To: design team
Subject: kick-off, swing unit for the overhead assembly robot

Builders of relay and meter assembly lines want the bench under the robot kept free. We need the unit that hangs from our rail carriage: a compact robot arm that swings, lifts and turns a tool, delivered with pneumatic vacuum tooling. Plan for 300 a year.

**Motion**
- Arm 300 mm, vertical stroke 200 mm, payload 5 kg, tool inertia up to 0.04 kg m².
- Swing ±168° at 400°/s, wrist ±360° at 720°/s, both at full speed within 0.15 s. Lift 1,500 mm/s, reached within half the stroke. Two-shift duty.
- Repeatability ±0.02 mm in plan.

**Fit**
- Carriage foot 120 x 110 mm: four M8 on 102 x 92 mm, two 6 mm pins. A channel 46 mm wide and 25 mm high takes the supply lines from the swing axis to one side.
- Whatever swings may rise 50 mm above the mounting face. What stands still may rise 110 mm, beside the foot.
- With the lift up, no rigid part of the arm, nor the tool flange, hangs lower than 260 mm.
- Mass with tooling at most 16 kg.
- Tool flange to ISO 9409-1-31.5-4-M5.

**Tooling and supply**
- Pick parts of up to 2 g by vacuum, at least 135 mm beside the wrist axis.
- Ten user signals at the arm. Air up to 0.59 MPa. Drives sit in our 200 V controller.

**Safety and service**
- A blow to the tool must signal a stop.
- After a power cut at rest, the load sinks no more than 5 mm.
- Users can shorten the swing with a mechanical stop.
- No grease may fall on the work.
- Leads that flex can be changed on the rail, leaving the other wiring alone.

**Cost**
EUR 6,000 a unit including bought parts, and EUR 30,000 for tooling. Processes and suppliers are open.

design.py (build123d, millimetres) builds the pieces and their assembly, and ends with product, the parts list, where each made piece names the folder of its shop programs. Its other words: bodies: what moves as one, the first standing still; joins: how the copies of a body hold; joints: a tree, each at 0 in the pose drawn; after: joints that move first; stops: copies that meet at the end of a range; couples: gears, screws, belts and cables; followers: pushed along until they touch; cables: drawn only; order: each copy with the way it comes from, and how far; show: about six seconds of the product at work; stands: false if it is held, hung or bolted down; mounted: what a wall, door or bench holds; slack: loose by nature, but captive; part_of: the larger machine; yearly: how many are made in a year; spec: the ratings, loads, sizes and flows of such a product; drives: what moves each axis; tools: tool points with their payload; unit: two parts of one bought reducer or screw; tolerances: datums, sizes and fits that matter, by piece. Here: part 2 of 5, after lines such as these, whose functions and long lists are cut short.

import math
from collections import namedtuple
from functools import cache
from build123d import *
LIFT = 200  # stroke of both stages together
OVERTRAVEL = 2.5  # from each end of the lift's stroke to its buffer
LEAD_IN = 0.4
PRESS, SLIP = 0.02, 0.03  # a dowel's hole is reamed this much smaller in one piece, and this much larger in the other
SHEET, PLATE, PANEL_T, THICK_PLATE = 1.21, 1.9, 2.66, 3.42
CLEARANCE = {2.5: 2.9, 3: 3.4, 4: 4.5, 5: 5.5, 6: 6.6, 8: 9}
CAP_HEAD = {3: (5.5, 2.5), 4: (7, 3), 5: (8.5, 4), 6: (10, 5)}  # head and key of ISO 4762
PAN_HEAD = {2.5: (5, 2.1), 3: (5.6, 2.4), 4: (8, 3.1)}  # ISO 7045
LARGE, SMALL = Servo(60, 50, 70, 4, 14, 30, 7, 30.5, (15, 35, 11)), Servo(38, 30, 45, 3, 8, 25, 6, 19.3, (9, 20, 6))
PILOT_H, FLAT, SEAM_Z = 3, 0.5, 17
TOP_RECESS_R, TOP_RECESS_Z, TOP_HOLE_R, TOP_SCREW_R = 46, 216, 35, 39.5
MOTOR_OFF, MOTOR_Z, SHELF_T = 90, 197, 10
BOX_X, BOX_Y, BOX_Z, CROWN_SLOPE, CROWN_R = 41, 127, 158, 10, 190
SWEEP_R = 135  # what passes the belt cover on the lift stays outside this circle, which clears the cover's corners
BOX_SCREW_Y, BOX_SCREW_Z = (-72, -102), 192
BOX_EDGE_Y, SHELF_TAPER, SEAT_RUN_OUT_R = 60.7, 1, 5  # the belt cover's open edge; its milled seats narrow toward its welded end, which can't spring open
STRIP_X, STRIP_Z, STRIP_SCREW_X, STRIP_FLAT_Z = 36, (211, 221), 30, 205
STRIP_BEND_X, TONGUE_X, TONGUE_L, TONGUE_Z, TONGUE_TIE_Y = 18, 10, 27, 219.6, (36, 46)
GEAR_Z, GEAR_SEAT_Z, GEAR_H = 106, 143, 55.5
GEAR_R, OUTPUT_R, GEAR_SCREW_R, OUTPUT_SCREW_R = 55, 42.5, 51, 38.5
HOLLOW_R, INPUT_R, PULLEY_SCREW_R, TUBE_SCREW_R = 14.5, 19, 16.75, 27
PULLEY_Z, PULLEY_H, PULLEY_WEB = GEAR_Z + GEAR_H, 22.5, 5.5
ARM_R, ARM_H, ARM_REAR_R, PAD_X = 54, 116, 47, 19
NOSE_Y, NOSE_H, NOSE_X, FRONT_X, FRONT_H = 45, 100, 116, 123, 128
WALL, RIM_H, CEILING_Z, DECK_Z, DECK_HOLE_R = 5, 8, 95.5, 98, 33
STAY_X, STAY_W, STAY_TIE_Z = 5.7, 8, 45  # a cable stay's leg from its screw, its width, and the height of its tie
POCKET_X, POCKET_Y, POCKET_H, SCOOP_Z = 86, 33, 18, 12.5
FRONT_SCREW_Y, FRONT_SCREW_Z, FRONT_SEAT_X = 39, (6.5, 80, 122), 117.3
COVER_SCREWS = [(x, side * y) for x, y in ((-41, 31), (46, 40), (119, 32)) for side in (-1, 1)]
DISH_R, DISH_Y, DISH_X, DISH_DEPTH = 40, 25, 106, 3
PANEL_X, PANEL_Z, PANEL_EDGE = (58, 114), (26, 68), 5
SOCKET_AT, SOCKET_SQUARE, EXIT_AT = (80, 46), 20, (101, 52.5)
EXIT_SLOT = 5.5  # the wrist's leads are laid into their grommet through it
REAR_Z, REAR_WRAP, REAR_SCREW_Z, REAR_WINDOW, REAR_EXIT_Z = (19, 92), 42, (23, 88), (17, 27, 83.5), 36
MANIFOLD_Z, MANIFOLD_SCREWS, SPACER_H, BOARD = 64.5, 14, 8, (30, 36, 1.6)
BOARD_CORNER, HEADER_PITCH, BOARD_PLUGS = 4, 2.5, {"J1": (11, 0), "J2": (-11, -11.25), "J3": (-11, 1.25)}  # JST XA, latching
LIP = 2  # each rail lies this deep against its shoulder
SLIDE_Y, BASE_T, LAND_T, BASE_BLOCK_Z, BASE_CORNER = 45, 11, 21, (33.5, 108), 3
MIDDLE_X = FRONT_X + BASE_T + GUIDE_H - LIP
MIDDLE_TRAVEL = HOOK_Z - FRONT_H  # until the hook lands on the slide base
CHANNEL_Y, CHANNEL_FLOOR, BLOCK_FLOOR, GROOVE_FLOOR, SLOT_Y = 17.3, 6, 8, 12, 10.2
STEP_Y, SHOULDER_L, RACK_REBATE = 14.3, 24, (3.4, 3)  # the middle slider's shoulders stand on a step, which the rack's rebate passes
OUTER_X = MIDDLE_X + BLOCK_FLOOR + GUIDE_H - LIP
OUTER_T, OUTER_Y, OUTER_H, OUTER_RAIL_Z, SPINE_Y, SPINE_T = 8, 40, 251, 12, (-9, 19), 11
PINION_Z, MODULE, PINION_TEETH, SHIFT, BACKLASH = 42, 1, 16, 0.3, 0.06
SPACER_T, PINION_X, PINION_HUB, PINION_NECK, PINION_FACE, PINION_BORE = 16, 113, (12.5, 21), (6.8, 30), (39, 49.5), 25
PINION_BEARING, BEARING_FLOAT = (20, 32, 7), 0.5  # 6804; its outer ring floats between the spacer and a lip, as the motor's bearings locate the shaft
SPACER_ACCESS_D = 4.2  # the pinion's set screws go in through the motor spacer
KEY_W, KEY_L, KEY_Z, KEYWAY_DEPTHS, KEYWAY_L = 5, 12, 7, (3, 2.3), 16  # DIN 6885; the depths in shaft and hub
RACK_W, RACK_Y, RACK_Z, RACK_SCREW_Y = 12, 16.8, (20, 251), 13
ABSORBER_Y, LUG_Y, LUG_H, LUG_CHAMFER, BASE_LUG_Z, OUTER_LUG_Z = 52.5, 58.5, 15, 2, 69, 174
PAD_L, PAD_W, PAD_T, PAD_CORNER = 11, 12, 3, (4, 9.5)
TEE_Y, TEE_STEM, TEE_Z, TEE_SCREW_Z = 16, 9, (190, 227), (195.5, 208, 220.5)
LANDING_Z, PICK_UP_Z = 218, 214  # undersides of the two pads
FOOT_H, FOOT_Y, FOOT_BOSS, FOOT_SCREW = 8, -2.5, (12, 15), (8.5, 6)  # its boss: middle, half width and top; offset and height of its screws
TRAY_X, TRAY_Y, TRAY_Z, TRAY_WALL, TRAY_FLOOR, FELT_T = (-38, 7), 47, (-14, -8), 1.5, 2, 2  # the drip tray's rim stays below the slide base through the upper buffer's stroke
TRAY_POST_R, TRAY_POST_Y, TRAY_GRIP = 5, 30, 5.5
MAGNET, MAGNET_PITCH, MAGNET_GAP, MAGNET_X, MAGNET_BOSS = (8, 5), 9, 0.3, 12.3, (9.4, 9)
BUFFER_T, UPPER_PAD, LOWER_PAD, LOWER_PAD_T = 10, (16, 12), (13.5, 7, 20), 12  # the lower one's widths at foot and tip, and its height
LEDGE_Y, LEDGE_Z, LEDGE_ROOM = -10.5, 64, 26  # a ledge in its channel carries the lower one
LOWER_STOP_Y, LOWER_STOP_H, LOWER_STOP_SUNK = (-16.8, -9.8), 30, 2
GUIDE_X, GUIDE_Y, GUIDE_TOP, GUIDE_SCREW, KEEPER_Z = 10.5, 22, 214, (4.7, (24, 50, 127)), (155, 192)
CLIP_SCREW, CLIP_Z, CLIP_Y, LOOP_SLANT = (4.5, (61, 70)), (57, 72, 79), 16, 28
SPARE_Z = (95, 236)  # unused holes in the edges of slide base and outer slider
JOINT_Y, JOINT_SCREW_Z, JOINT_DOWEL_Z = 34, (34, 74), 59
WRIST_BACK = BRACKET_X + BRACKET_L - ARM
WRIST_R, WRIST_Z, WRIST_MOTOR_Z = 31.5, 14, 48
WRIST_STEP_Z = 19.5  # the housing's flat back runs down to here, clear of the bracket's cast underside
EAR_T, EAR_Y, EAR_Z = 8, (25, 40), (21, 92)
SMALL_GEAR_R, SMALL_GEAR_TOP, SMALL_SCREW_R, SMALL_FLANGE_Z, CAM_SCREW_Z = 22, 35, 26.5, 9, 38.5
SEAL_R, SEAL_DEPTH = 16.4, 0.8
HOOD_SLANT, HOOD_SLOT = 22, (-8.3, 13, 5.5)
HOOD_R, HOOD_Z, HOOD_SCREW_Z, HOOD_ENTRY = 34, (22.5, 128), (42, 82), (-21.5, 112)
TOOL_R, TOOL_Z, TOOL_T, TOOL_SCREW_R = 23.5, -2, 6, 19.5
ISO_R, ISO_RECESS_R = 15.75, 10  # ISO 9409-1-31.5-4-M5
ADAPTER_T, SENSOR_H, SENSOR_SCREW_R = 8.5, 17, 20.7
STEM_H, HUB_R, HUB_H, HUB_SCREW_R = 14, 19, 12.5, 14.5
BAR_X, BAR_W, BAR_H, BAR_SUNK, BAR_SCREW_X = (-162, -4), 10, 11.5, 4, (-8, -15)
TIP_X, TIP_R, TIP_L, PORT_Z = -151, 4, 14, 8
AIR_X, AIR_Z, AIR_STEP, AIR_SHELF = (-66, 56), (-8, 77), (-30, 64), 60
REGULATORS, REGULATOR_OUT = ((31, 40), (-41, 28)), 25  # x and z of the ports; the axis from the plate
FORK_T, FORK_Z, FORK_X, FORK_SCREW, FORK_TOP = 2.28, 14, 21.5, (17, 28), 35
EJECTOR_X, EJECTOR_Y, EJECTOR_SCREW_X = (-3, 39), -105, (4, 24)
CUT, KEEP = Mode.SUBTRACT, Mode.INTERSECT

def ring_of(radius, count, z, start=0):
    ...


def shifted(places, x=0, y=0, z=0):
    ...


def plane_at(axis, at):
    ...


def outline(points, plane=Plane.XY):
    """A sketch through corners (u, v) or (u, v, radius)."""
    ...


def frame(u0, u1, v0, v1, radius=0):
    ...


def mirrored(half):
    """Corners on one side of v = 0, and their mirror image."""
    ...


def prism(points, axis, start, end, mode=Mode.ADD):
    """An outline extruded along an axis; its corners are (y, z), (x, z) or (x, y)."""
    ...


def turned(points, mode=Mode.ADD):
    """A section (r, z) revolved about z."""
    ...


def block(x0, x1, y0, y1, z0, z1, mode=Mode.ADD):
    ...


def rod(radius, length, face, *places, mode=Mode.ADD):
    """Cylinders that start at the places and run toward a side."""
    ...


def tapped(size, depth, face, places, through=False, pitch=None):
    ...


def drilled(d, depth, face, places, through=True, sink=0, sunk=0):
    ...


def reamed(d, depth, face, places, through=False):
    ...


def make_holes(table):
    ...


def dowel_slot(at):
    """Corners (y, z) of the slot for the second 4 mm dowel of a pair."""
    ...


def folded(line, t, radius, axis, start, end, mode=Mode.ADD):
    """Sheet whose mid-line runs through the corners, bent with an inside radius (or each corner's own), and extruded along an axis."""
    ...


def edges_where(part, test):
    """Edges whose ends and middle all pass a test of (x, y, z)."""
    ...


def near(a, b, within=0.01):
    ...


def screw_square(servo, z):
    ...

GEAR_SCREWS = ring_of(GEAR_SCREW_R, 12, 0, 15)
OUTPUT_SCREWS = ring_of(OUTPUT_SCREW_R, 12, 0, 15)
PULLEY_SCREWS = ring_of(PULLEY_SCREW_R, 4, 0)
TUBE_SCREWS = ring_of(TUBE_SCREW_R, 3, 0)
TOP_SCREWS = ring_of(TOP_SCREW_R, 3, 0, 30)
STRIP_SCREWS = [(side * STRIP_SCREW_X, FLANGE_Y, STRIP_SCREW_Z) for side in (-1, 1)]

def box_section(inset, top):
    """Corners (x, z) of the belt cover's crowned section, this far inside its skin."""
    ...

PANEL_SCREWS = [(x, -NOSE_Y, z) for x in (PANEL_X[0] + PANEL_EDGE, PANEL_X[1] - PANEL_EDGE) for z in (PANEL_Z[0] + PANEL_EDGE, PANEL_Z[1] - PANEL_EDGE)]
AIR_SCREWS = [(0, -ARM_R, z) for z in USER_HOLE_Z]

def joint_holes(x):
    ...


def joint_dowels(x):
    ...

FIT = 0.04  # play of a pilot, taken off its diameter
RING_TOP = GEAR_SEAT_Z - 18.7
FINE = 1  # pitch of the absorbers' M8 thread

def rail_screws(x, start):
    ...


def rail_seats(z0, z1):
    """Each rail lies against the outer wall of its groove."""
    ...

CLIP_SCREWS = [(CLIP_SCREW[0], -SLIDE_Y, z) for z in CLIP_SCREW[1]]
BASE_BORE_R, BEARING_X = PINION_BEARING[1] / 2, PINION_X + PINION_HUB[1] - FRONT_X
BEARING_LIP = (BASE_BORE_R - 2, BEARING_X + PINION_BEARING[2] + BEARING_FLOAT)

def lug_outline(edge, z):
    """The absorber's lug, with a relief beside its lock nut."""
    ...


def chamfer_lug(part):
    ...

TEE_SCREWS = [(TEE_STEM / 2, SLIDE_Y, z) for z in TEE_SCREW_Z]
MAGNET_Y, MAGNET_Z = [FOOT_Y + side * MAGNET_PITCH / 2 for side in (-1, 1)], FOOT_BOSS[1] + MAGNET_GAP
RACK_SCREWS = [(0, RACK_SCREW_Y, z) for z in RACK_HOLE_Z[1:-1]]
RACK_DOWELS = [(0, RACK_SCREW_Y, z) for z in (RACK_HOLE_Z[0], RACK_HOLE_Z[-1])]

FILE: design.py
FOOT_SCREWS, FOOT_DOWEL = [(0, FOOT_Y + side * FOOT_SCREW[0], FOOT_SCREW[1]) for side in (-1, 1)], [(0, FOOT_Y, FOOT_SCREW[1])]
LOWER_STOP_Z = LEDGE_Z + LOWER_PAD[2] + LIFT - MIDDLE_TRAVEL + OVERTRAVEL
LOWER_STOP_SCREWS = [(LOWER_STOP_SUNK, sum(LOWER_STOP_Y) / 2, LOWER_STOP_Z + z) for z in (5, LOWER_STOP_H - 8)]
LOWER_STOP_SEAT = frame(LOWER_STOP_Y[0] - 0.1, LOWER_STOP_Y[1] + 0.1, LOWER_STOP_Z - 4, LOWER_STOP_Z + LOWER_STOP_H, 3.4)  # its upper end takes the blow
GUIDE_SCREWS = [(GUIDE_SCREW[0], -OUTER_Y, z) for z in GUIDE_SCREW[1]]
OUTER_GRIP, STOP_GRIP = 4.5, 4
OUTER_HOLES = [
    tapped(3, OUTER_T - LIP, "-X", rail_screws(LIP, OUTER_RAIL_Z), through=True),
    tapped(4, OUTER_T, "+X", joint_holes(OUTER_T), through=True),
    reamed(4 - PRESS, OUTER_T, "+X", joint_dowels(OUTER_T), through=True),
    drilled(CLEARANCE[3], SPINE_T, "+X", shifted(RACK_SCREWS, x=SPINE_T), sink=6, sunk=SPINE_T - OUTER_GRIP),
    drilled(CLEARANCE[4], SPINE_T, "+X", shifted(FOOT_SCREWS, x=SPINE_T) + shifted(LOWER_STOP_SCREWS, x=SPINE_T - LOWER_STOP_SUNK), sink=7.5, sunk=SPINE_T - STOP_GRIP),
    reamed(5 - PRESS, SPINE_T, "+X", shifted(FOOT_DOWEL, x=SPINE_T), through=True),
    tapped(8, LUG_H, "+Z", [(SPINE_T / 2, ABSORBER_Y, OUTER_LUG_Z + LUG_H)], through=True, pitch=FINE),
    tapped(3, 5.5, "-Y", [*GUIDE_SCREWS, (GUIDE_SCREW[0], -OUTER_Y, SPARE_Z[1])]),
]
# The rack is set to the pinion on its screws, to 0.12 of backlash along the stroke; only then are these holes drilled and reamed through the slider and into the rack.
OUTER_PINNING, RACK_PINNING = [reamed(3 - PRESS, SPINE_T, "+X", shifted(RACK_DOWELS, x=SPINE_T), through=True)], [reamed(3 - PRESS, 5.5, "+X", RACK_DOWELS)]


def make_outer_slider(holes=OUTER_HOLES + OUTER_PINNING):
    with BuildPart() as slider:
        prism([(-OUTER_Y, 0), (OUTER_Y, 0), *lug_outline(OUTER_Y, OUTER_LUG_Z), (OUTER_Y, OUTER_H), (-OUTER_Y, OUTER_H)], "X", 0, SPINE_T)
        chamfer_lug(slider)
        block(OUTER_T, SPINE_T, -OUTER_Y, SPINE_Y[0], 0, OUTER_H, CUT)
        block(OUTER_T, SPINE_T, SPINE_Y[1], OUTER_Y + 4, 0, OUTER_H, CUT)
        rail_seats(-5, OUTER_H + 10)
        prism(LOWER_STOP_SEAT, "X", 0, LOWER_STOP_SUNK, CUT)
        make_holes(holes)
    return slider.part


PRESSURE = math.radians(20)
PITCH_R = MODULE * PINION_TEETH / 2
RACK_LINE = PITCH_R + SHIFT * MODULE
RACK_GAPS = [PINION_Z + k * math.pi * MODULE for k in range(-4, 67)]  # they run on through the buffers' strokes
RACK_HOLES = [tapped(3, 6.5, "+X", RACK_SCREWS)]


def make_rack(holes=RACK_HOLES + RACK_PINNING, teeth=True):
    """Module 1. It is cut from quenched and tempered bar, 30 HRC, and so stays straight."""
    tip, root = RACK_LINE - MODULE, RACK_LINE + 1.25 * MODULE
    half = lambda y: math.pi * MODULE / 4 + BACKLASH / 2 - (y - RACK_LINE) * math.tan(PRESSURE)
    flanks = [p for z in RACK_GAPS for p in ((tip, z - half(tip)), (root, z - half(root)), (root, z + half(root)), (tip, z + half(tip)))]
    with BuildPart() as rack:
        prism([(RACK_Y, RACK_Z[0]), (tip, RACK_Z[0]), *flanks * teeth, (tip, RACK_Z[1]), (RACK_Y, RACK_Z[1])], "X", -RACK_W, 0)
        block(-RACK_W, RACK_REBATE[0] - RACK_W, RACK_Y - RACK_REBATE[1], RACK_Y, *RACK_Z, CUT)
        make_holes(holes)
    return rack.part


PINION_TIP_R, PINION_ROOT_R = RACK_LINE + MODULE, RACK_LINE - 1.25 * MODULE
JOURNAL_R, JOURNAL_Z, JOURNAL_RELIEF = PINION_BEARING[0] / 2, (PINION_HUB[1], PINION_HUB[1] + PINION_BEARING[2] + 0.5), (0.2, 1.1)  # ground to a light press in its bearing
PINION_SHOULDER = [(PINION_HUB[0] - 1, PINION_HUB[1]), (PINION_HUB[0], PINION_HUB[1] - 1)]  # touches the inner ring only
PINION_END = [(PINION_HUB[0], LEAD_IN), (PINION_HUB[0] - LEAD_IN, 0)]
KEYWAY_R = LARGE.shaft / 2 + KEYWAY_DEPTHS[1]
PINION_HOLES = [
    reamed(LARGE.shaft, PINION_BORE, "-Z", [(0, 0, 0)]),
    tapped(4, PINION_HUB[0] - 6, "+X", [(PINION_HUB[0], 0, KEY_Z)], through=True),
    tapped(4, PINION_HUB[0] - 6, "+Y", [(0, PINION_HUB[0], KEY_Z)], through=True),
    drilled(KEY_W + 0.5, PINION_HUB[0] - 6, "+X", [(PINION_HUB[0], 0, KEYWAY_L)]),  # the broach runs out here
]


def pinion_teeth():
    base = PITCH_R * math.cos(PRESSURE)
    involute = lambda r: math.tan(a := math.acos(min(base / r, 1))) - a
    at_base = (math.pi / 2 + 2 * SHIFT * math.tan(PRESSURE) - BACKLASH / MODULE) / PINION_TEETH + involute(PITCH_R)
    point = lambda r, a: (r * math.cos(a), r * math.sin(a))
    radii = [base + (PINION_TIP_R - base) * k / 4 for k in range(5)]
    with BuildSketch(Plane.XY.offset(PINION_FACE[0])) as teeth:
        with BuildLine():
            for k in range(PINION_TEETH):
                middle, step = k * math.tau / PINION_TEETH, math.tau / PINION_TEETH
                up, down = ([point(r, middle + side * (at_base - involute(r))) for r in radii] for side in (-1, 1))
                feet = [point(PINION_ROOT_R, middle + a) for a in (-at_base, at_base, step - at_base)]
                Line(feet[0], up[0])
                Spline(*up)
                RadiusArc(up[-1], down[-1], -PINION_TIP_R)
                Spline(*down[::-1])
                Line(down[0], feet[1])
                RadiusArc(feet[1], feet[2], -PINION_ROOT_R)
        make_face()
    return teeth.sketch


def make_pinion():
    """Module 1, 16 teeth."""
    with BuildPart() as pinion:
        turned([(0, PINION_FACE[0]), (PINION_NECK[0], PINION_FACE[0]), PINION_NECK, (PINION_TIP_R, PINION_NECK[1]), (JOURNAL_R, JOURNAL_Z[1]), (JOURNAL_R, JOURNAL_Z[0]), *PINION_SHOULDER, *PINION_END, (0, 0)])
        turned(frame(JOURNAL_R - JOURNAL_RELIEF[0], JOURNAL_R + 1, JOURNAL_Z[0], JOURNAL_Z[0] + JOURNAL_RELIEF[1]), CUT)
        extrude(pinion_teeth(), amount=PINION_FACE[1] - PINION_FACE[0])
        block(0, KEYWAY_R, -KEY_W / 2, KEY_W / 2, 0, KEYWAY_L, CUT)
        make_holes(PINION_HOLES)
    return pinion.part


def parallel_key(z, mode=Mode.ADD):
    """The key as it lies in a large motor's shaft, with its middle at z."""
    with BuildSketch(Plane.YZ.offset(LARGE.shaft / 2 - KEYWAY_DEPTHS[0])) as plan:
        with Locations((0, z)):
            SlotOverall(KEY_L, KEY_W, rotation=90)
    extrude(plan.sketch, amount=KEY_W, mode=mode)


def make_pinion_key():
    with BuildPart() as key:
        parallel_key(0)
    return key.part


SPACER_BORE_R, SPACER_PILOT = BEARING_LIP[0], BEARING_X - BEARING_FLOAT
SPACER_ACCESS_Z, SPACER_WALL = FRONT_X - PINION_X - KEY_Z, LARGE.frame / 2 - SPACER_BORE_R
SPACER_HOLES = [
    drilled(CLEARANCE[4], SPACER_T, "+Z", screw_square(LARGE, SPACER_T)),
    drilled(SPACER_ACCESS_D, SPACER_WALL + 1, "-X", [(-LARGE.frame / 2, 0, SPACER_ACCESS_Z)]),
    drilled(SPACER_ACCESS_D, SPACER_WALL + 1, "-Y", [(0, -LARGE.frame / 2, SPACER_ACCESS_Z)]),
]


def motor_flange(servo, z0, z1):
    with BuildSketch(Plane.XY.offset(z0)) as plan:
        Rectangle(servo.frame, servo.frame)
        Circle(servo.circle / 2 + servo.frame / 12, mode=KEEP)
    extrude(plan.sketch, amount=z1 - z0)


def make_motor_spacer(holes=SPACER_HOLES):
    """Sets the lift motor back, so that the pinion's hub has room, and centres it in the bore of the pinion's bearing."""
    pilot = BASE_BORE_R - FIT / 2
    with BuildPart() as spacer:
        motor_flange(LARGE, 0, SPACER_T)
        turned([(0, 0), (pilot, 0), (pilot, LEAD_IN - SPACER_PILOT), (pilot - LEAD_IN, -SPACER_PILOT), (0, -SPACER_PILOT)])
        turned([(0, -SPACER_PILOT), (SPACER_BORE_R, -SPACER_PILOT), (SPACER_BORE_R, SPACER_T - PILOT_H - 1), (LARGE.pilot / 2, SPACER_T - PILOT_H - 1), (LARGE.pilot / 2, SPACER_T - LEAD_IN), (LARGE.pilot / 2 + LEAD_IN, SPACER_T), (0, SPACER_T)], CUT)
        make_holes(holes)
    return spacer.part


LANDING_X, PICK_UP_X = FRONT_X + BASE_T / 2 - MIDDLE_X, OUTER_X + SPINE_T / 2 - MIDDLE_X
TEE_GRIP = 10
TEE_HOLES = [drilled(CLEARANCE[3], TEE_Y, "+Y", [(x, TEE_Y, z) for x, _, z in TEE_SCREWS], sink=6.2, sunk=TEE_Y - TEE_GRIP)]


def make_stop_bracket(holes=TEE_HOLES):
    """One wing lands on the base's absorber; the outer slider's absorber picks up the other."""
    (low, top), near_wing, far_wing = TEE_Z, LANDING_Z + PAD_T, PICK_UP_Z + PAD_T
    left, right = LANDING_X - PAD_L / 2 - 0.5, PICK_UP_X + PAD_L / 2
    with BuildPart() as tee:
        prism([(0, low), (TEE_STEM, low), (TEE_STEM, far_wing, 9), (right, far_wing), (right, far_wing + 4), (right - 2, far_wing + 6), (TEE_STEM, far_wing + 6, 3.5), (TEE_STEM, top),
               (left + 2, top), (left, top - 2), (left, near_wing), (0, near_wing, 10)], "Y", 0, TEE_Y)
        block(TEE_STEM, right, PAD_W + 1.5, TEE_Y, low, top, CUT)
        block(left, 0, 0, 1, low, top, CUT)  # clears the base's edge
        rod(SWEEP_R, top, "+Z", (-MIDDLE_X, -SLIDE_Y, 0), mode=CUT)
        make_holes(holes)
    return tee.part


FOOT_L = OUTER_X - MIDDLE_X - CHANNEL_FLOOR - 1
TRAY_SCREWS = [(-FOOT_L / 2, side * TRAY_POST_Y, 0) for side in (-1, 1)]
FOOT_MAGNETS = [(MIDDLE_X + MAGNET_X - OUTER_X, y, FOOT_BOSS[1]) for y in MAGNET_Y]
FOOT_HOLES = [tapped(4, FOOT_L, "+X", FOOT_SCREWS, through=True), reamed(5 + SLIP, 5.5, "+X", FOOT_DOWEL), drilled(MAGNET[0] + 0.1, MAGNET[1], "+Z", FOOT_MAGNETS, through=False), tapped(3, 5.5, "-Z", TRAY_SCREWS)]
LOWER_STOP_HOLES = [tapped(4, 11, "+X", LOWER_STOP_SCREWS)]


def make_lift_foot(holes=FOOT_HOLES):
    """Carries the middle slider in the upper stage."""
    end, (half, top) = SLIDE_Y - 1, FOOT_BOSS
    with BuildPart() as foot:
        prism([(-end, 0), (end, 0), (end, FOOT_H), (FOOT_Y + half, FOOT_H, 2.5), (FOOT_Y + half, top), (FOOT_Y - half, top), (FOOT_Y - half, FOOT_H, 2.5), (-end, FOOT_H)], "X", -FOOT_L, 0)
        make_holes(holes)
    return foot.part


def make_lower_stop(holes=LOWER_STOP_HOLES):
    """Keyed into the outer slider."""
    (y0, y1), top, radius = LOWER_STOP_Y, LOWER_STOP_Z + LOWER_STOP_H, LOWER_STOP_SEAT[0][2]
    with BuildPart() as stop:
        prism([(y0, LOWER_STOP_Z), (y1, LOWER_STOP_Z), (y1, top, radius), (y0, top, radius)], "X", -FOOT_L, LOWER_STOP_SUNK)
        make_holes(holes)
    return stop.part


TRAY_HOLES = [drilled(CLEARANCE[3], -TRAY_Z[0], "-Z", shifted(TRAY_SCREWS, z=TRAY_Z[0]), sink=6, sunk=-TRAY_Z[0] - TRAY_GRIP)]


def tray_room(gap=0):
    """Corners (x, y) at this distance inside the drip tray's rim."""
    inset = TRAY_WALL + gap
    return frame(TRAY_X[0] + inset, TRAY_X[1] - inset, inset - TRAY_Y, TRAY_Y - inset, 3)


def make_drip_tray(holes=TRAY_HOLES):
    """Hangs from the lift foot on two posts, so that its screw holes open above what it catches."""
    low, top = TRAY_Z
    with BuildPart() as tray:
        prism(frame(*TRAY_X, -TRAY_Y, TRAY_Y, 4.5), "Z", low, top)
        prism(tray_room(), "Z", low + TRAY_FLOOR, top, CUT)
        rod(TRAY_POST_R, -low, "+Z", *shifted(TRAY_SCREWS, z=low))
        make_holes(holes)
    return tray.part


def make_drip_felt():
    """Holds the oil when the lift drops faster than it falls."""
    with BuildPart() as felt:
        prism(tray_room(0.5), "Z", 0, FELT_T)
        rod(TRAY_POST_R + 0.5, FELT_T, "+Z", *TRAY_SCREWS, mode=CUT)
    return felt.part


def pierce(plane, *holes):
    """Laser-cut round holes (u, v, d), through a sheet that lies on or near the plane."""
    with BuildSketch(plane) as cuts:
        for u, v, d in holes:
            with Locations((u, v)):
                Circle(d / 2)
    extrude(cuts.sketch, amount=THICK_PLATE + 1, both=True, mode=CUT)


def make_stop_pad():
    """One corner is cut off."""
    x, y = PAD_L / 2, PAD_W / 2
    with BuildPart() as pad:
        prism([(PAD_CORNER[0] - x, -y), (x, -y, 1), (x, y, 1), (-x, y, 1), (-x, PAD_CORNER[1] - y)], "Z", 0, PAD_T)
    return pad.part


def make_upper_pad():
    x, y = (size / 2 for size in UPPER_PAD)
    with BuildPart() as pad:
        prism(frame(-x, x, -y, y, 1), "Z", 0, BUFFER_T)
    return pad.part


def make_lower_pad():
    """Its upright side stays clear of the pinion."""
    foot, tip, height = LOWER_PAD
    with BuildPart() as pad:
        prism([(-foot, 0, 2.5), (0, 0), (0, height), (-tip, height)], "X", 0, LOWER_PAD_T)
    return pad.part


# ---------------------------------------------------------------- wrist and tool

SMALL_SCREWS = ring_of(SMALL_SCREW_R, 6, 0, 30)
TOOL_SCREWS = ring_of(TOOL_SCREW_R, 4, 0, 22.5)
ISO_SCREWS, ISO_PIN = ring_of(ISO_R, 4, 0, 45), [(ISO_R, 0, 0)]
SENSOR_SCREWS = ring_of(SENSOR_SCREW_R, 4, 0, 67.5)
HUB_SCREWS = ring_of(HUB_SCREW_R, 4, 0, 40)
HOOD_SCREWS = {face: [(WRIST_BACK + EAR_T / 2, side * EAR_Y[1], z) for z in HOOD_SCREW_Z] for face, side in (("+Y", 1), ("-Y", -1))}
KEY_WAY_R, BLEND_R, WRIST_DOWEL_DEPTH = 4.9, 7.5, 5
WRIST_HOLES = [
    tapped(3, 6.5, "-Z", shifted(SMALL_SCREWS, z=WRIST_Z)),
    tapped(3, 7, "+Z", screw_square(SMALL, WRIST_MOTOR_Z)),
    drilled(CLEARANCE[4], EAR_T, "-X", joint_holes(WRIST_BACK)),
    reamed(4 + SLIP, WRIST_DOWEL_DEPTH, "-X", joint_dowels(WRIST_BACK)[1:]),
    tapped(5, WRIST_R - SMALL.pilot / 2 + 1, "+X", [(WRIST_R, 0, CAM_SCREW_Z)], through=True),
    *[tapped(4, 7, face, places) for face, places in HOOD_SCREWS.items()],
]


def make_wrist_housing(holes=WRIST_HOLES):
    face, bore_top = WRIST_BACK + EAR_T, SMALL_GEAR_TOP + 0.5
    with BuildPart() as housing:
        with BuildSketch(Plane.XY.offset(EAR_Z[0])):
            Circle(WRIST_R)
            add(outline(frame(WRIST_BACK, face, -EAR_Y[1], EAR_Y[1])))
            fillet([v for v in vertices() if near(v.X, face) and abs(v.Y) < EAR_Y[1] - 1], BLEND_R)
            add(outline(frame(WRIST_BACK - 6, WRIST_BACK, -50, 50)), mode=CUT)
        extrude(amount=WRIST_MOTOR_Z - EAR_Z[0])
        rod(WRIST_R, EAR_Z[0] - WRIST_Z, "+Z", (0, 0, WRIST_Z))
        block(-WRIST_R - 1, WRIST_BACK, -EAR_Y[0], EAR_Y[0], WRIST_STEP_Z, EAR_Z[0], CUT)
        for side in (-1, 1):
            block(WRIST_BACK, face, side * EAR_Y[0], side * EAR_Y[1], WRIST_MOTOR_Z, EAR_Z[1])
        rod(KEY_WAY_R, 60, "+X", *[p for p in joint_holes(face) if p[2] < WRIST_MOTOR_Z], mode=CUT)
        turned([(0, WRIST_Z), (SMALL_GEAR_R + LEAD_IN, WRIST_Z), (SMALL_GEAR_R, WRIST_Z + LEAD_IN), (SMALL_GEAR_R, bore_top), (SMALL.pilot / 2, bore_top), (SMALL.pilot / 2, WRIST_MOTOR_Z - SEAL_DEPTH),
                (SEAL_R, WRIST_MOTOR_Z - SEAL_DEPTH), (SEAL_R, WRIST_MOTOR_Z), (0, WRIST_MOTOR_Z)], CUT)
        prism(dowel_slot(joint_dowels(WRIST_BACK)[0]), "X", WRIST_BACK, WRIST_BACK + WRIST_DOWEL_DEPTH, CUT)
        make_holes(holes)
    return housing.part


def spigot(radius, z, height):
    """Corners of a pilot that stands on a face at z, from its top outward."""
    r = radius - FIT / 2
    return [(r - LEAD_IN, z + height), (r, z + height - LEAD_IN), (r, z)]


def recess(radius, depth):
    """Corners of a recess in the face at z = 0, from its mouth inward."""
    return [(radius + LEAD_IN, 0), (radius, LEAD_IN), (radius, depth)]


def rim(radius, z):
    return [(radius - LEAD_IN, z), (radius, z - LEAD_IN), (radius, LEAD_IN), (radius - LEAD_IN, 0)]


OUTPUT_PILOT_R, STEM_PILOT_R, PILOT = 13, 6, 1.5
TOOL_OUTSIDE, TOOL_INSIDE = spigot(OUTPUT_PILOT_R, TOOL_T, PILOT) + rim(TOOL_R, TOOL_T), recess(ISO_RECESS_R, 4)
TOOL_HOLES = [drilled(CLEARANCE[3], TOOL_T, "-Z", TOOL_SCREWS, sink=6, sunk=3.3), tapped(5, TOOL_T, "-Z", ISO_SCREWS, through=True), reamed(5 - PRESS, TOOL_T + 0.5, "-Z", ISO_PIN, through=True)]
ADAPTER_OUTSIDE, ADAPTER_INSIDE = spigot(ISO_RECESS_R, ADAPTER_T, 3) + rim(TOOL_R, ADAPTER_T), recess(ISO_RECESS_R, PILOT + 0.5)
ADAPTER_HOLES = [drilled(CLEARANCE[5], ADAPTER_T, "-Z", ISO_SCREWS, sink=9, sunk=5.6), reamed(5 + SLIP, ADAPTER_T, "-Z", ISO_PIN, through=True), tapped(3, ADAPTER_T, "-Z", SENSOR_SCREWS, through=True)]
HUB_OUTSIDE = spigot(STEM_PILOT_R, HUB_H, PILOT) + rim(HUB_R, HUB_H)
HUB_HOLES = [drilled(CLEARANCE[4], HUB_H, "-Z", HUB_SCREWS), tapped(3, HUB_H - BAR_SUNK, "-Z", [(x, 0, BAR_SUNK) for x in BAR_SCREW_X], through=True)]
HUB_SLOT = frame(-HUB_R - 8, 0, -BAR_W / 2 - 0.05, BAR_W / 2 + 0.05, 3.5)


def make_tool_flange(holes=TOOL_HOLES):
    """ISO 9409-1-31.5-4-M5."""
    with BuildPart() as flange:
        turned([(0, TOOL_OUTSIDE[0][1]), *TOOL_OUTSIDE, *TOOL_INSIDE, (0, TOOL_INSIDE[-1][1])])
        make_holes(holes)
    return flange.part


def make_sensor_adapter(holes=ADAPTER_HOLES):
    with BuildPart() as adapter:
        turned([(0, ADAPTER_OUTSIDE[0][1]), *ADAPTER_OUTSIDE, *ADAPTER_INSIDE, (0, ADAPTER_INSIDE[-1][1])])
        make_holes(holes)
    return adapter.part


def make_tool_hub(holes=HUB_HOLES):
    with BuildPart() as hub:
        turned([(0, HUB_OUTSIDE[0][1]), *HUB_OUTSIDE, (0, 0)])
        prism(HUB_SLOT, "Z", 0, BAR_SUNK, CUT)
        make_holes(holes)
    return hub.part


TIP_THREAD = 6.5  # it and the elbow go in with thread sealant
BAR_HOLES = [
    drilled(CLEARANCE[3], BAR_H, "-Z", [(x, 0, 0) for x in BAR_SCREW_X], sink=6, sunk=3.3),
    tapped(5, TIP_THREAD + 2, "-Z", [(TIP_X, 0, 0)]),
    tapped(3, BAR_W / 2 - 1.5, "-Y", [(TIP_X, -BAR_W / 2, PORT_Z)], through=True),
]


def make_pickup_bar(holes=BAR_HOLES):
    with BuildPart() as bar:
        prism(frame(*BAR_X, -BAR_W / 2, BAR_W / 2, 2), "Z", 0, BAR_H)
        make_holes(holes)
    return bar.part


TIP_BORE, TIP_NECK, TIP_CHAMFER = 2, (1.9, 1.5), 1.5


def make_pickup_tip():
    with BuildPart() as tip:
        turned([(TIP_BORE / 2, -TIP_L), (TIP_R - TIP_CHAMFER, -TIP_L), (TIP_R, TIP_CHAMFER - TIP_L), (TIP_R, 0), (TIP_NECK[0], 0), TIP_NECK, (2.5, TIP_NECK[1]), (2.5, TIP_THREAD - 0.5), (2, TIP_THREAD), (TIP_BORE / 2, TIP_THREAD)])
    return tip.part


# ---------------------------------------------------------------- sheet metal

BEND_R = SHEET


def make_belt_cover():
    line = [(x, z, *[r - SHEET / 2 for r in radius]) for x, z, *radius in box_section(SHEET / 2, MOTOR_Z)]
    with BuildPart() as cover:
        folded(line, SHEET, BEND_R, "Y", -BOX_Y + SHEET, -BOX_EDGE_Y)
        for x in (-BOX_X, BOX_X):
            pierce(plane_at("X", x), *[(y, BOX_SCREW_Z, CLEARANCE[3] + 0.4) for y in BOX_SCREW_Y])
    return cover.part


def make_belt_cover_end():
    with BuildPart() as end:
        prism(box_section(0, MOTOR_Z), "Y", -BOX_Y, -BOX_Y + SHEET)
    return end.part


SLEEVE_D = 20


def make_harness_plate():
    """Closes the housing above the belt."""
    with BuildPart() as plate:
        rod(TOP_RECESS_R - 1, PLATE, "+Z", (0, 0, 0))
        pierce(Plane.XY, (0, 0, SLEEVE_D + 4), *[(x, y, CLEARANCE[3]) for x, y, _ in TOP_SCREWS])
    return plate.part


def make_locating_strip():
    """Locates the harness: its middle is bent over the flange, below the mounting face, and the sleeve is tied to its tongue."""
    half, relief = SHEET / 2, TONGUE_Z - BEND_R - 1.5
    with BuildPart() as strip:
        prism(frame(-STRIP_X, STRIP_X, *STRIP_Z, 1), "Y", 0, SHEET)
        block(-STRIP_BEND_X - 2, STRIP_BEND_X + 2, 0, SHEET, relief, STRIP_Z[1], CUT)
        folded([(half, relief - 1), (half, TONGUE_Z + half), (-TONGUE_L, TONGUE_Z + half)], SHEET, BEND_R, "X", -STRIP_BEND_X, STRIP_BEND_X)
        for side in (-1, 1):
            prism(frame(side * TONGUE_X, side * (STRIP_BEND_X + 3), -TONGUE_L - 3, -6, 1.5), "Z", TONGUE_Z, TONGUE_Z + SHEET, CUT)
        pierce(Plane.XZ, *[(x, z, CLEARANCE[5]) for x, _, z in STRIP_SCREWS])
    return strip.part


STAY_HOLES = [drilled(CLEARANCE[3], PLATE, "+Z", [(0, 0, 0)])]


def make_cable_stay(holes=STAY_HOLES):
    """Hangs from the arm's deck beside the lift motor. The lines are tied to its waist, so that they twist over their whole length above it, and not at their ends."""
    half, waist = PLATE / 2, STAY_TIE_Z - DECK_Z
    with BuildPart() as stay:
        folded([(-4.5, -half), (STAY_X, -half), (STAY_X, waist - 5)], PLATE, PLATE, "Y", -STAY_W / 2, STAY_W / 2)
        rod(2, PLATE, "+X", *[(STAY_X - half, side * (STAY_W / 2 + 1), waist) for side in (-1, 1)], mode=CUT)
        make_holes(holes)
    return stay.part


def bottom_outline():
    notch, edge = POCKET_Y + 1, NOSE_Y - 0.5
    with BuildSketch() as plan:
        add(outline(mirrored([(-ARM_R + 0.5, ARM_R - 1.5, ARM_REAR_R - 1), (14, ARM_R - 1.5, 40), (32, edge, 25), (61, edge, 4), (70, notch, 8), (FRONT_SEAT_X - 5, notch, 1), (FRONT_SEAT_X - 5, edge, 1), (FRONT_X - 4.5, edge), (FRONT_X - 0.6, edge - 4)])))
    return plan.sketch


def dish(inset, top):
    """The body that the dish encloses: inset 0 is its outer skin, inset SHEET its inner one. It hangs from a wide plate at the flange's level."""
    slope = math.tan(math.radians(50))
    shift = inset * math.tan(math.radians(20))
    r, y, x = DISH_R - shift, DISH_Y - shift, DISH_X - shift
    with BuildPart() as body:
        with BuildSketch(Plane.XY.offset(inset - SHEET)):
            Circle(r)
            add(outline(frame(0, x, -y, y)))
            fillet(vertices().group_by(Axis.X)[-1], 10 - shift)
            fillet([v for v in vertices() if near(abs(v.Y), y) and 0 < v.X < r], 60 + shift)
        extrude(amount=-DISH_DEPTH, taper=math.degrees(math.atan(slope)))
        block(-90, 160, -90, 90, inset - SHEET, top)
        fillet(edges_where(body, lambda x, y, z: near(z, inset - SHEET - DISH_DEPTH)), 4 * SHEET - inset)
        fillet(edges_where(body, lambda x, y, z: near(z, inset - SHEET) and abs(y) < 60 and -60 < x < 130), 3 * SHEET + inset)
    return body.part


def make_bottom_cover():
    """Closes the arm's underside."""
    outer, inner = dish(0, 0.5), dish(SHEET, 1)
    with BuildPart() as cover:
        add(outer)
        add(inner, mode=CUT)
        extrude(bottom_outline(), amount=10, both=True, mode=KEEP)
        pierce(Plane.XY, *[(x, y, CLEARANCE[3] + 0.2) for x, y in COVER_SCREWS])
    return cover.part


EXIT_D = 13


def make_rear_cover():
    flat, wrap = ARM_R - ARM_REAR_R, math.radians(REAR_WRAP)
    leg = (ARM_REAR_R + 0.5 + SHEET / 2) * math.tan(wrap / 2)
    corner, end = (-SHEET / 2, flat + leg, ARM_REAR_R + 0.5), (-SHEET / 2 + (leg + 2) * math.sin(wrap), flat + leg + (leg + 2) * math.cos(wrap))
    with BuildPart() as cover:
        folded(mirrored([end, corner]), SHEET, 0, "Z", *REAR_Z)
        pierce(Plane.YZ, (0, REAR_EXIT_Z, EXIT_D), *[(0, z, CLEARANCE[3]) for z in (*REAR_SCREW_Z, MANIFOLD_Z - MANIFOLD_SCREWS, MANIFOLD_Z + MANIFOLD_SCREWS)])
    return cover.part


SOCKET_SCREWS = [(SOCKET_AT[0] + u * SOCKET_SQUARE / 2, -PANEL_T, SOCKET_AT[1] + v * SOCKET_SQUARE / 2) for u in (-1, 1) for v in (-1, 1)]
PANEL_HOLES = [tapped(2.5, PANEL_T, "-Y", SOCKET_SCREWS, through=True)]


def make_connector_plate(holes=PANEL_HOLES):
    with BuildPart() as plate:
        prism(frame(*PANEL_X, *PANEL_Z, 3), "Y", -PANEL_T, 0)
        pierce(Plane.XZ, (*SOCKET_AT, 17), (*EXIT_AT, EXIT_D), *[(x, z, CLEARANCE[3]) for x, _, z in PANEL_SCREWS])
        block(EXIT_AT[0], PANEL_X[1], -PANEL_T, 0, EXIT_AT[1] - EXIT_SLOT / 2, EXIT_AT[1] + EXIT_SLOT / 2, CUT)
        make_holes(holes)
    return plate.part


def make_cable_guide():
    """The wrist's cables roll in this angle as the lift moves, and turn over its top."""
    half, zone = SHEET / 2, BEND_R + SHEET
    edge = -GUIDE_Y + zone
    with BuildPart() as guide:
        folded([(0.3, -half), (GUIDE_X, -half), (GUIDE_X, edge)], SHEET, BEND_R, "Z", 0, GUIDE_TOP - 10)
        folded([(GUIDE_X, GUIDE_TOP - 12), (GUIDE_X, GUIDE_TOP - half), (GUIDE_X + 7, GUIDE_TOP - half)], SHEET, BEND_R, "Y", edge, -zone - 1.5)
        folded([(GUIDE_X, edge + 2), (GUIDE_X, -GUIDE_Y + half), (-2, -GUIDE_Y + half)], SHEET, BEND_R, "Z", *KEEPER_Z)
        fillet(guide.edges().filter_by(Axis.Y).group_by(Axis.X)[0], 7)
        pierce(Plane.XZ, *[(x, z, CLEARANCE[3]) for x, _, z in GUIDE_SCREWS])
    return guide.part


def clip_wing(foot, wall, flange):
    """A wall that rises from a bend along z at x = 0, and turns out over the cables; each is a span of z."""
    half, x, zone = SHEET / 2, BEND_R + SHEET / 2, BEND_R + SHEET
    with BuildPart() as wing:
        folded([(-1, -half), (x, -half), (x, -CLIP_Y + zone)], SHEET, BEND_R, "Z", *foot)
        folded([(x, -zone - 2), (x, -CLIP_Y + half), (x + 8, -CLIP_Y + half)], SHEET, BEND_R, "Z", *flange)
        block(x - half, x + half, -zone - 1.5, -CLIP_Y + zone + 1.5, *wall)
    return wing.part

def make_cable_clip():
    """The fixed end of the wrist cables' loop is tied to its upper wall; the lower one leads the loop outward."""
    x, knee, run, slant = CLIP_SCREW[0] + 4.5, CLIP_Z[0] - 5, 27, math.radians(LOOP_SLANT)
    toe = (x - run * math.sin(slant), knee - run * math.cos(slant))
    upper, lower = clip_wing(CLIP_Z[:2], CLIP_Z[::2], CLIP_Z[::2]), clip_wing((-run + 1, -1), (-run - 16, -1), (-run + 1, -1))
    with BuildPart() as clip:
        prism([(x, CLIP_Z[2] + 4, 1), (-1, CLIP_Z[2] + 4, 1), (-1, knee - 6), (toe[0] - 3, toe[1] + 1.6), toe, (x, knee)], "Y", -SHEET, 0)
        with Locations((x, 0, 0)):
            add(upper)
        with Locations(Pos(x, 0, knee) * Rot(0, LOOP_SLANT, 0)):
            add(lower)
        pierce(Plane.XZ, *[(x, z, CLEARANCE[3]) for x, _, z in CLIP_SCREWS])
    return clip.part


def hood_line(out):
    """Half of the wrist cover's plan, at this distance from its inner face: rear edge, knee, and the corner that the nose rounds."""
    y, r = EAR_Y[1] + out, HOOD_R - SHEET + out
    slant = math.radians(HOOD_SLANT)
    knee = (r - y * math.cos(slant)) / math.sin(slant)
    return [(WRIST_BACK + 0.3, y), (knee, y, BEND_R + out - SHEET / 2), (r / math.sin(slant), 0, r - SHEET / 2)]


HOOD_WINDOW = (12, 12)  # open to the rear edge, so that the cover comes off the leads


def make_wrist_cover():
    with BuildPart() as cover:
        folded(mirrored(hood_line(SHEET / 2)), SHEET, 0, "Z", *HOOD_Z)
        for side in (-1, 1):
            pierce(plane_at("Y", side * EAR_Y[1]), *[(x, z, CLEARANCE[4] + 0.3) for x, _, z in HOOD_SCREWS["+Y"]])
            slant = Plane(origin=(0, 0, 0), x_dir=(math.cos(math.radians(HOOD_SLANT)), -side * math.sin(math.radians(HOOD_SLANT)), 0), z_dir=(math.sin(math.radians(HOOD_SLANT)), side * math.cos(math.radians(HOOD_SLANT)), 0))
            with BuildSketch(slant.offset(HOOD_R)):  # a key reaches the wrist's mounting screws through these
                with Locations(*[(HOOD_SLOT[0], slant.y_dir.Z * z) for z in JOINT_SCREW_Z]):
                    SlotOverall(*HOOD_SLOT[1:])
            extrude(amount=3, both=True, mode=CUT)
        x, z = HOOD_ENTRY
        prism(frame(WRIST_BACK - 2, x + HOOD_WINDOW[0] / 2, z - HOOD_WINDOW[1] / 2, z + HOOD_WINDOW[1] / 2, 1), "Y", -EAR_Y[1] - 3, -EAR_Y[1] + 1, CUT)
    return cover.part


def make_wrist_lid():
    rear, knee, nose = hood_line(SHEET)
    with BuildPart() as lid:
        prism(mirrored([rear, (*knee[:2], knee[2] + SHEET / 2), (nose[0], 0, HOOD_R)]), "Z", 0, SHEET)
        prism(frame(WRIST_BACK - 2, WRIST_BACK + 3, -26, -10, 1), "Z", 0, SHEET, CUT)  # vent
    return lid.part


FORK_SCREWS = [(x + side * FORK_SCREW[0], -THICK_PLATE, z + FORK_SCREW[1]) for x, z in REGULATORS for side in (-1, 1)]
AIR_HOLES = [tapped(3, THICK_PLATE, "-Y", FORK_SCREWS, through=True)]
SHELF_Z = AIR_Z[0] + THICK_PLATE


def make_air_bracket(holes=AIR_HOLES):
    half = THICK_PLATE / 2
    with BuildPart() as bracket:
        folded([(-half, AIR_Z[1]), (-half, AIR_Z[0] + half), (-AIR_SHELF, AIR_Z[0] + half)], THICK_PLATE, 4, "X", *AIR_X)
        prism(frame(AIR_X[0] - 5, AIR_STEP[0], AIR_STEP[1], AIR_Z[1] + 5, 3), "Y", -THICK_PLATE, 0, CUT)
        fillet(bracket.edges().filter_by(Axis.Y).group_by(Axis.Z)[-1] + bracket.edges().filter_by(Axis.Z).group_by(Axis.Y)[0], 3)
        pierce(Plane.XZ, *[(x, z, CLEARANCE[5]) for x, _, z in AIR_SCREWS])
        pierce(Plane.XY.offset(AIR_Z[0]), *[(x, EJECTOR_Y + ARM_R, CLEARANCE[3]) for x in EJECTOR_SCREW_X])
        make_holes(holes)
    return bracket.part


def make_regulator_bracket():
    half, reach = FORK_T / 2, REGULATOR_OUT + 12
    with BuildPart() as bracket:
        folded([(-half, FORK_TOP), (-half, FORK_Z + half), (-reach, FORK_Z + half)], FORK_T, FORK_T, "X", -FORK_X, FORK_X)
        for side in (-1, 1):
            prism([(side * FORK_X, -7), (side * 14, -14), (side * 14, -reach), (side * FORK_X, -reach)], "Z", FORK_Z, FORK_Z + FORK_T, CUT)
        prism(frame(-10.2, 10.2, -reach - 15, -REGULATOR_OUT + 10.2, 10), "Z", FORK_Z, FORK_Z + FORK_T, CUT)  # takes the regulator's M20 neck
        fillet(bracket.edges().filter_by(Axis.Y).group_by(Axis.Z)[-1], 3)
        pierce(Plane.XZ, *[(side * FORK_SCREW[0], FORK_SCREW[1], CLEARANCE[3] + 0.4) for side in (-1, 1)])
    return bracket.part


def make_junction_board():
    """Joins the brake and the valves to the harness, and clamps their coils."""
    with BuildPart() as board:
        prism(frame(-BOARD[0] / 2, BOARD[0] / 2, -BOARD[1] / 2, BOARD[1] / 2, BOARD_CORNER), "Z", 0, BOARD[2])
        pierce(Plane.XY, *[(0, side * MANIFOLD_SCREWS, 3.2) for side in (-1, 1)])
    return board.part


# ---------------------------------------------------------------- fasteners


def hex_socket(key, top, depth):
    with BuildSketch(Plane.XY.offset(top)) as hexagon:
        RegularPolygon(key / 2, 6, major_radius=False)
    extrude(hexagon.sketch, amount=-depth, mode=CUT)


def shank(d, length):
    tip = 0.12 * d
    return [(d / 2, 0), (d / 2, tip - length), (d / 2 - tip, -length), (0, -length)]


@cache
def make_cap_screw(d, length):
    head, key = CAP_HEAD[d]
    with BuildPart() as screw:
        turned([(0, d), (head / 2 - d / 12, d), (head / 2, 0.9 * d), (head / 2, 0), *shank(d, length)])
        hex_socket(key, d, 0.55 * d)
    return screw.part


@cache
def make_pan_screw(d, length):
    head, height = PAN_HEAD[d]
    with BuildPart() as screw:
        turned([(0, height), (head / 2, height, 0.55 * height), (head / 2, 0), *shank(d, length)])
        with Locations((0, 0, height)), PolarLocations(0, 2, angular_range=180):
            Box(0.9 * d, 0.2 * d, height, mode=CUT)
    return screw.part


@cache
def make_set_screw(d, length):
    with BuildPart() as screw:
        turned([(0, 0), *shank(d, length)])
        hex_socket(d / 2, 0, 0.4 * length)
    return screw.part


@cache
def make_dowel(d, length):
    with BuildPart() as pin:
        turned([(0, length), *rim(d / 2, length), (0, 0)])
    return pin.part


def make_sleeve(bore, outside, length):
    """A washer, spacer or collet."""
    with BuildPart() as sleeve:
        turned(frame(bore / 2, outside / 2, 0, length))
    return sleeve.part


def make_thin_nut(d, across, height):
    corner = across / math.sqrt(3)
    with BuildPart() as nut:
        with BuildSketch():
            RegularPolygon(across / 2, 6, major_radius=False)
        extrude(amount=height)
        turned([(d / 2, 0), (across / 2, 0), (corner + 0.01, 0.8), (corner + 0.01, height - 0.8), (across / 2, height), (d / 2, height)], KEEP)
    return nut.part


def make_o_ring(bore, cord):
    with BuildPart() as ring:
        Torus((bore + cord) / 2, cord / 2)
    return ring.part


def make_bearing(bore, outside, width):
    """A sealed ball bearing inside a bought unit."""
    r, big, race = bore / 2, outside / 2, (outside - bore) / 7
    with BuildPart() as bearing:
        turned(frame(r + 0.01, big, 0, width))
        turned(frame(r + race, big - race, 0, 0.4), CUT)
        turned(frame(r + race, big - race, width - 0.4, width), CUT)
    return bearing.part


def make_magnet():
    with BuildPart() as magnet:
        rod(MAGNET[0] / 2, MAGNET[1], "+Z", (0, 0, 0))
        chamfer(magnet.edges().filter_by(GeomType.CIRCLE), 0.15)
    return magnet.part


def make_inner_ring(bore, outside, width):
    with BuildPart() as ring:
        turned(frame(bore / 2, bore / 2 + 0.16 * (outside - bore), 0, width))
    return ring.part


def make_outer_ring(bore, outside, width):
    """With its balls and seals."""
    r, big, race = bore / 2 + 0.16 * (outside - bore) + 0.03, outside / 2, 0.16 * (outside - bore)
    with BuildPart() as ring:
        turned([(r, 0.3), (big - race, 0.3), (big - race, 0), (big, 0), (big, width), (big - race, width), (big - race, width - 0.3), (r, width - 0.3)])
    return ring.part


# ---------------------------------------------------------------- servo motors; the flange's face is at z = 0, the leads are at -x

FRONT_BEARING_Z, CAP_WALL = 1, 2


def servo_body(servo, z0, z1, rib=0, inset=0):
    with BuildSketch(Plane.XY.offset(z0)) as plan:
        Circle(servo.body - inset)
        Rectangle(servo.frame - 2 * inset, servo.frame - 2 * inset, mode=KEEP)
        if rib:
            add(outline(frame(0, servo.frame / 2 + rib - inset, inset - 6, 6 - inset, 1.5)))
    extrude(plan.sketch, amount=z1 - z0)


def servo_sizes(servo):
    """Radii of the stator's outside and of the air gap, and where the windings start."""
    return servo.body - 3, 0.26 * servo.frame, FRONT_BEARING_Z + servo.bearing[2] + 2


def lead_box(servo, stack):
    """Outer x, half width and span in z of the box that takes the power lead."""
    return -0.63 * servo.frame, 0.12 * servo.frame, stack[0] - servo.frame / 6, stack[0] + 0.23 * servo.frame - 1


def make_motor_frame(servo, stack, rib=0):
    stator, _, start = servo_sizes(servo)
    seat, big = servo.bearing[0] / 2 + 0.3, servo.bearing[1] / 2
    with BuildPart() as shell:
        motor_flange(servo, 0, servo.flange)
        servo_body(servo, servo.flange, SEAM_Z, rib)
        servo_body(servo, SEAM_Z, SEAM_Z + 0.4, rib, 0.3)  # seam behind the front shield
        servo_body(servo, SEAM_Z + 0.4, stack[0], rib)
        turned([(0, 0), (servo.pilot / 2 - FIT / 2, 0), (servo.pilot / 2 - FIT / 2, LEAD_IN - PILOT_H), (servo.pilot / 2 - 0.5, -PILOT_H), (0, -PILOT_H)])
        turned([(0, -PILOT_H), (seat, -PILOT_H), (seat, FRONT_BEARING_Z), (big, FRONT_BEARING_Z), (big, start - 1), (stator, start - 1), (stator, stack[0]), (0, stack[0])], CUT)
        rod(CLEARANCE[servo.screw] / 2, servo.flange, "+Z", *screw_square(servo, 0), mode=CUT)
    return shell.part


def make_motor_stator(servo, stack):
    """Nine wound teeth."""
    outside, gap, start = servo_sizes(servo)
    head = servo.frame / 12
    with BuildPart() as stator:
        turned(frame(gap + 0.25, outside, start + head, stack[0] - 1 - head))
        with Locations((0, 0, stack[0] / 2)), PolarLocations(gap + 0.5, 9):
            Box(3, 1.5, stack[0], mode=CUT)
        turned(frame(gap + 2.2, outside - 1.5, start, stack[0] - 1, 1))
    return stator.part


def make_motor_rotor(servo, stack, keyed=False):
    _, gap, start = servo_sizes(servo)
    r, seat, head = servo.shaft / 2 - 0.005, servo.bearing[0] / 2, servo.frame / 12
    with BuildPart() as rotor:
        turned([(0, -servo.reach), (r - 0.5, -servo.reach), (r, 0.5 - servo.reach), (r, -PILOT_H), (seat, -PILOT_H), (seat, start - 2), (seat + 1.5, start - 2), (seat + 1.5, start + head), (gap - 0.25, start + head),
                (gap - 0.25, stack[0] - 1 - head), (seat + 1.5, stack[0] - 1 - head), (seat + 1.5, stack[0]), (seat, stack[0]), (seat, stack[1] - 0.5), (3, stack[1] - 0.5), (3, stack[1] + 8), (0, stack[1] + 8)])
        if keyed:
            parallel_key(FRONT_X - SPACER_T - PINION_X - KEY_Z, CUT)
        else:
            block(servo.shaft / 2 - FLAT, servo.shaft, -servo.shaft, servo.shaft, -servo.reach, -PILOT_H - 1, CUT)
    return rotor.part


def brake_span(servo, stack):
    return stack[0] + servo.bearing[2] + 3, stack[1]


def make_motor_shield(servo, stack, rib=0, brake=False):
    x, y, z0, z1 = lead_box(servo, stack)
    with BuildPart() as shield:
        servo_body(servo, stack[0], stack[1], rib)
        prism(frame(x, -servo.frame / 2, -y, y), "Z", z0, z1)
        fillet(shield.edges().filter_by(Axis.Z).group_by(Axis.X)[0], 1.5)
        rod(servo.bearing[1] / 2, servo.bearing[2], "+Z", (0, 0, stack[0]), mode=CUT)
        rod(servo.bearing[0] / 2 + 0.3, stack[1], "+Z", (0, 0, 0), mode=CUT)
        rod(1.5, 1.5, "+Y", (x + 4, -y, (z0 + z1) / 2 + 2), (x + 4, y - 1.5, (z0 + z1) / 2 + 2), mode=CUT)
        if brake:
            turned(frame(0, servo.body - 3, *brake_span(servo, stack)), CUT)
    return shield.part


def make_motor_brake(servo, stack):
    """Magnet body, armature and friction disc."""
    (z0, z1), r, bore = brake_span(servo, stack), servo.body - 3, servo.bearing[0] / 2 + 0.05
    with BuildPart() as brake:
        turned([(bore, z0), (r - 3, z0), (r - 3, z0 + 3), (r - 7, z0 + 3), (r - 7, z0 + 5), (r - 3, z0 + 5), (r - 3, z0 + 8), (r, z0 + 8), (r, z1), (bore, z1)])
    return brake.part


def make_motor_encoder(servo, stack):
    """Absolute, 17 bits."""
    r, top = 0.65 * servo.body, stack[2] - CAP_WALL - 4
    with BuildPart() as encoder:
        turned([(3.05, stack[1]), (r, stack[1]), (r, stack[1] + 4), (r - 2, stack[1] + 4), (r - 2, top - 1.6), (r, top - 1.6), (r, top), (0, top), (0, stack[1] + 9), (3.05, stack[1] + 9)])
        block(-r / 3, r / 3, -r / 3, r / 3, top, top + 1.5)
    return encoder.part


def make_motor_cap(servo, stack):
    r, nose, half = servo.body, -0.62 * servo.frame, 0.12 * servo.frame
    with BuildPart() as cap:
        with BuildSketch(Plane.XY.offset(stack[1])):
            Circle(r)
            Rectangle(2 * r, servo.frame, mode=KEEP)
            add(outline(mirrored([(nose, half, 2), (-0.75 * r, 0.65 * r), (0, 0.65 * r)])))
        extrude(amount=stack[2] - stack[1])
        prism([(nose - 1, stack[1] + 7), (-r + 1, stack[2] + 0.01), (nose - 1, stack[2] + 0.01)], "Y", -r, r, CUT)
        turned([(r - 2, stack[2] + 0.5), (r + 1, stack[2] - 2.5), (r + 1, stack[2] + 0.5)], CUT)
        turned(frame(0, r - CAP_WALL - 3, stack[1], stack[2] - CAP_WALL), CUT)
        rod(r / 9, 2.5, "-Z", *ring_of(r - 2.5, 2, stack[2], 45), *ring_of(r - 2.5, 2, stack[2], -45), mode=CUT)
        rod(r / 16, 1.5, "+Z", *ring_of(r - 2.9, 4, stack[2] - 2.5, 45))  # its screws
    return cap.part


# ---------------------------------------------------------------- strain wave reducers

GEAR_FLEX_R, GEAR_TEETH_Z, GEAR_BRIM_Z, GEAR_ROLLERS = 30.8, (118, 126), (139, 140.5), (OUTPUT_R + 0.15, 132.5, 4)
GEAR_BEARINGS, GEAR_BEARING_Z, GEAR_SEAL = ((35, 47, 7), (40, 52, 7)), (109, 143), (38, 50, 5)
GEAR_OUTPUT_HOLES = [tapped(4, 9.5, "-Z", shifted(OUTPUT_SCREWS, z=GEAR_Z)), tapped(3, 6, "-Z", shifted(TUBE_SCREWS, z=GEAR_Z))]
GEAR_INPUT_HOLES = [tapped(3, 6, "+Z", shifted(PULLEY_SCREWS, z=PULLEY_Z))]
SMALL_FLEX_R, SMALL_TEETH_Z, SMALL_ROLLERS, SMALL_OUTPUT_Z, CAM_HUB_R = 13.9, (29, 34.5), (16.1, 15, 2.5), (TOOL_Z + TOOL_T, SMALL_FLANGE_Z - 0.3, 18.5), 8
SMALL_SEAL = (32, 38, 2.5)  # below the rollers; it keeps the grease off the work
SMALL_OUTPUT_HOLES = [tapped(3, SMALL_OUTPUT_Z[1] - SMALL_OUTPUT_Z[0], "-Z", shifted(TOOL_SCREWS, z=SMALL_OUTPUT_Z[0]), through=True)]
CAM_HOLES = [tapped(3, CAM_HUB_R - 3, "+X", [(CAM_HUB_R, 0, CAM_SCREW_Z)], through=True)]


def raceway(rollers, play=0):
    r, z, half = rollers
    half += play
    return [(r - half, z), (r, z - half), (r + half, z), (r, z + half)]


def make_crossed_rollers(rollers):
    with BuildPart() as ring:
        turned(raceway(rollers))
    return ring.part


def make_cam_bearing(inside, outside, span):
    """The thin ball bearing on the wave generator's cam."""
    race, middle = (outside - inside) / 5, (inside + outside) / 2
    with BuildPart() as bearing:
        turned(frame(inside, inside + race, *span))
        turned(frame(outside - race, outside, *span))
        with Locations((0, 0, sum(span) / 2)), PolarLocations(middle, 21):
            Sphere(1.7 * race)
    return bearing.part


def gear_screw_holes(z0, z1):
    rod(CLEARANCE[4] / 2, z1 - z0, "+Z", *shifted(GEAR_SCREWS, z=z0), mode=CUT)


def make_swing_circular_spline():
    seat, low = GEAR_BEARINGS[0][1] / 2, GEAR_BEARING_Z[0]
    r, bore = OUTPUT_R - FIT / 2, GEAR_FLEX_R + 0.2
    with BuildPart() as spline:
        turned([(INPUT_R + 1, GEAR_Z), (r - LEAD_IN, GEAR_Z), (r, GEAR_Z + LEAD_IN), (r, GEAR_TEETH_Z[1]), (bore, GEAR_TEETH_Z[1]), (bore, low + 7), (seat, low + 7), (seat, low), (INPUT_R + 1, low)])
        make_holes(GEAR_OUTPUT_HOLES)
    return spline.part


def make_swing_inner_ring():
    with BuildPart() as ring:
        turned(frame(GEAR_FLEX_R + 2, OUTPUT_R - FIT / 2, GEAR_TEETH_Z[1], GEAR_BRIM_Z[0] - 0.5))
        turned(raceway(GEAR_ROLLERS, 0.02), CUT)
    return ring.part


def make_swing_outer_ring():
    r, bore = GEAR_R - FIT / 2, OUTPUT_R + 0.3
    with BuildPart() as ring:
        turned([(bore + 3, RING_TOP), (r, RING_TOP), (r, GEAR_BRIM_Z[0]), (bore, GEAR_BRIM_Z[0]), (bore, RING_TOP + 3), (bore + 3, RING_TOP + 3)])
        turned(raceway(GEAR_ROLLERS), CUT)
        gear_screw_holes(RING_TOP, GEAR_BRIM_Z[0])
    return ring.part


def make_lip_seal(bore, outside, width):
    """Drawn free: the shaft spreads its lip."""
    r, big = bore / 2, outside / 2
    lip = r - (big - r) / 7
    with BuildPart() as seal:
        turned([(r + 0.2, 0), (big, 0), (big, width), (big - 0.8, width), (big - 0.8, 0.8), (r + 1, 0.8), (r + 1, 0.7 * width), (lip, 0.7 * width), (lip, 0.4 * width)])
    return seal.part


def make_swing_flexspline():
    (low, high), r = GEAR_BRIM_Z, GEAR_R - FIT / 2
    with BuildPart() as hat:
        turned([(GEAR_FLEX_R - 0.6, GEAR_TEETH_Z[0] - 1), (GEAR_FLEX_R, GEAR_TEETH_Z[0] - 1), (GEAR_FLEX_R, low), (r, low), (r, high), (OUTPUT_R, high), (OUTPUT_R, low + 0.6), (GEAR_FLEX_R - 0.6, low + 0.6)])
        gear_screw_holes(low, high)
    return hat.part


def make_swing_input_cover():
    low, r, seat, top = GEAR_BRIM_Z[1], GEAR_R - FIT / 2, GEAR_BEARINGS[1][1] / 2, GEAR_BEARING_Z[1] + GEAR_BEARINGS[1][2]
    with BuildPart() as cover:
        turned([(seat - 2, low), (r, low), (r, GEAR_SEAT_Z - LEAD_IN), (r - LEAD_IN, GEAR_SEAT_Z), (seat + 14, GEAR_SEAT_Z), (seat + 6, top + 6), (GEAR_SEAL[1] / 2, top + 6), (GEAR_SEAL[1] / 2, top), (seat, top), (seat, GEAR_BEARING_Z[1]), (seat - 2, GEAR_BEARING_Z[1])])
        gear_screw_holes(low, GEAR_SEAT_Z)
    return cover.part
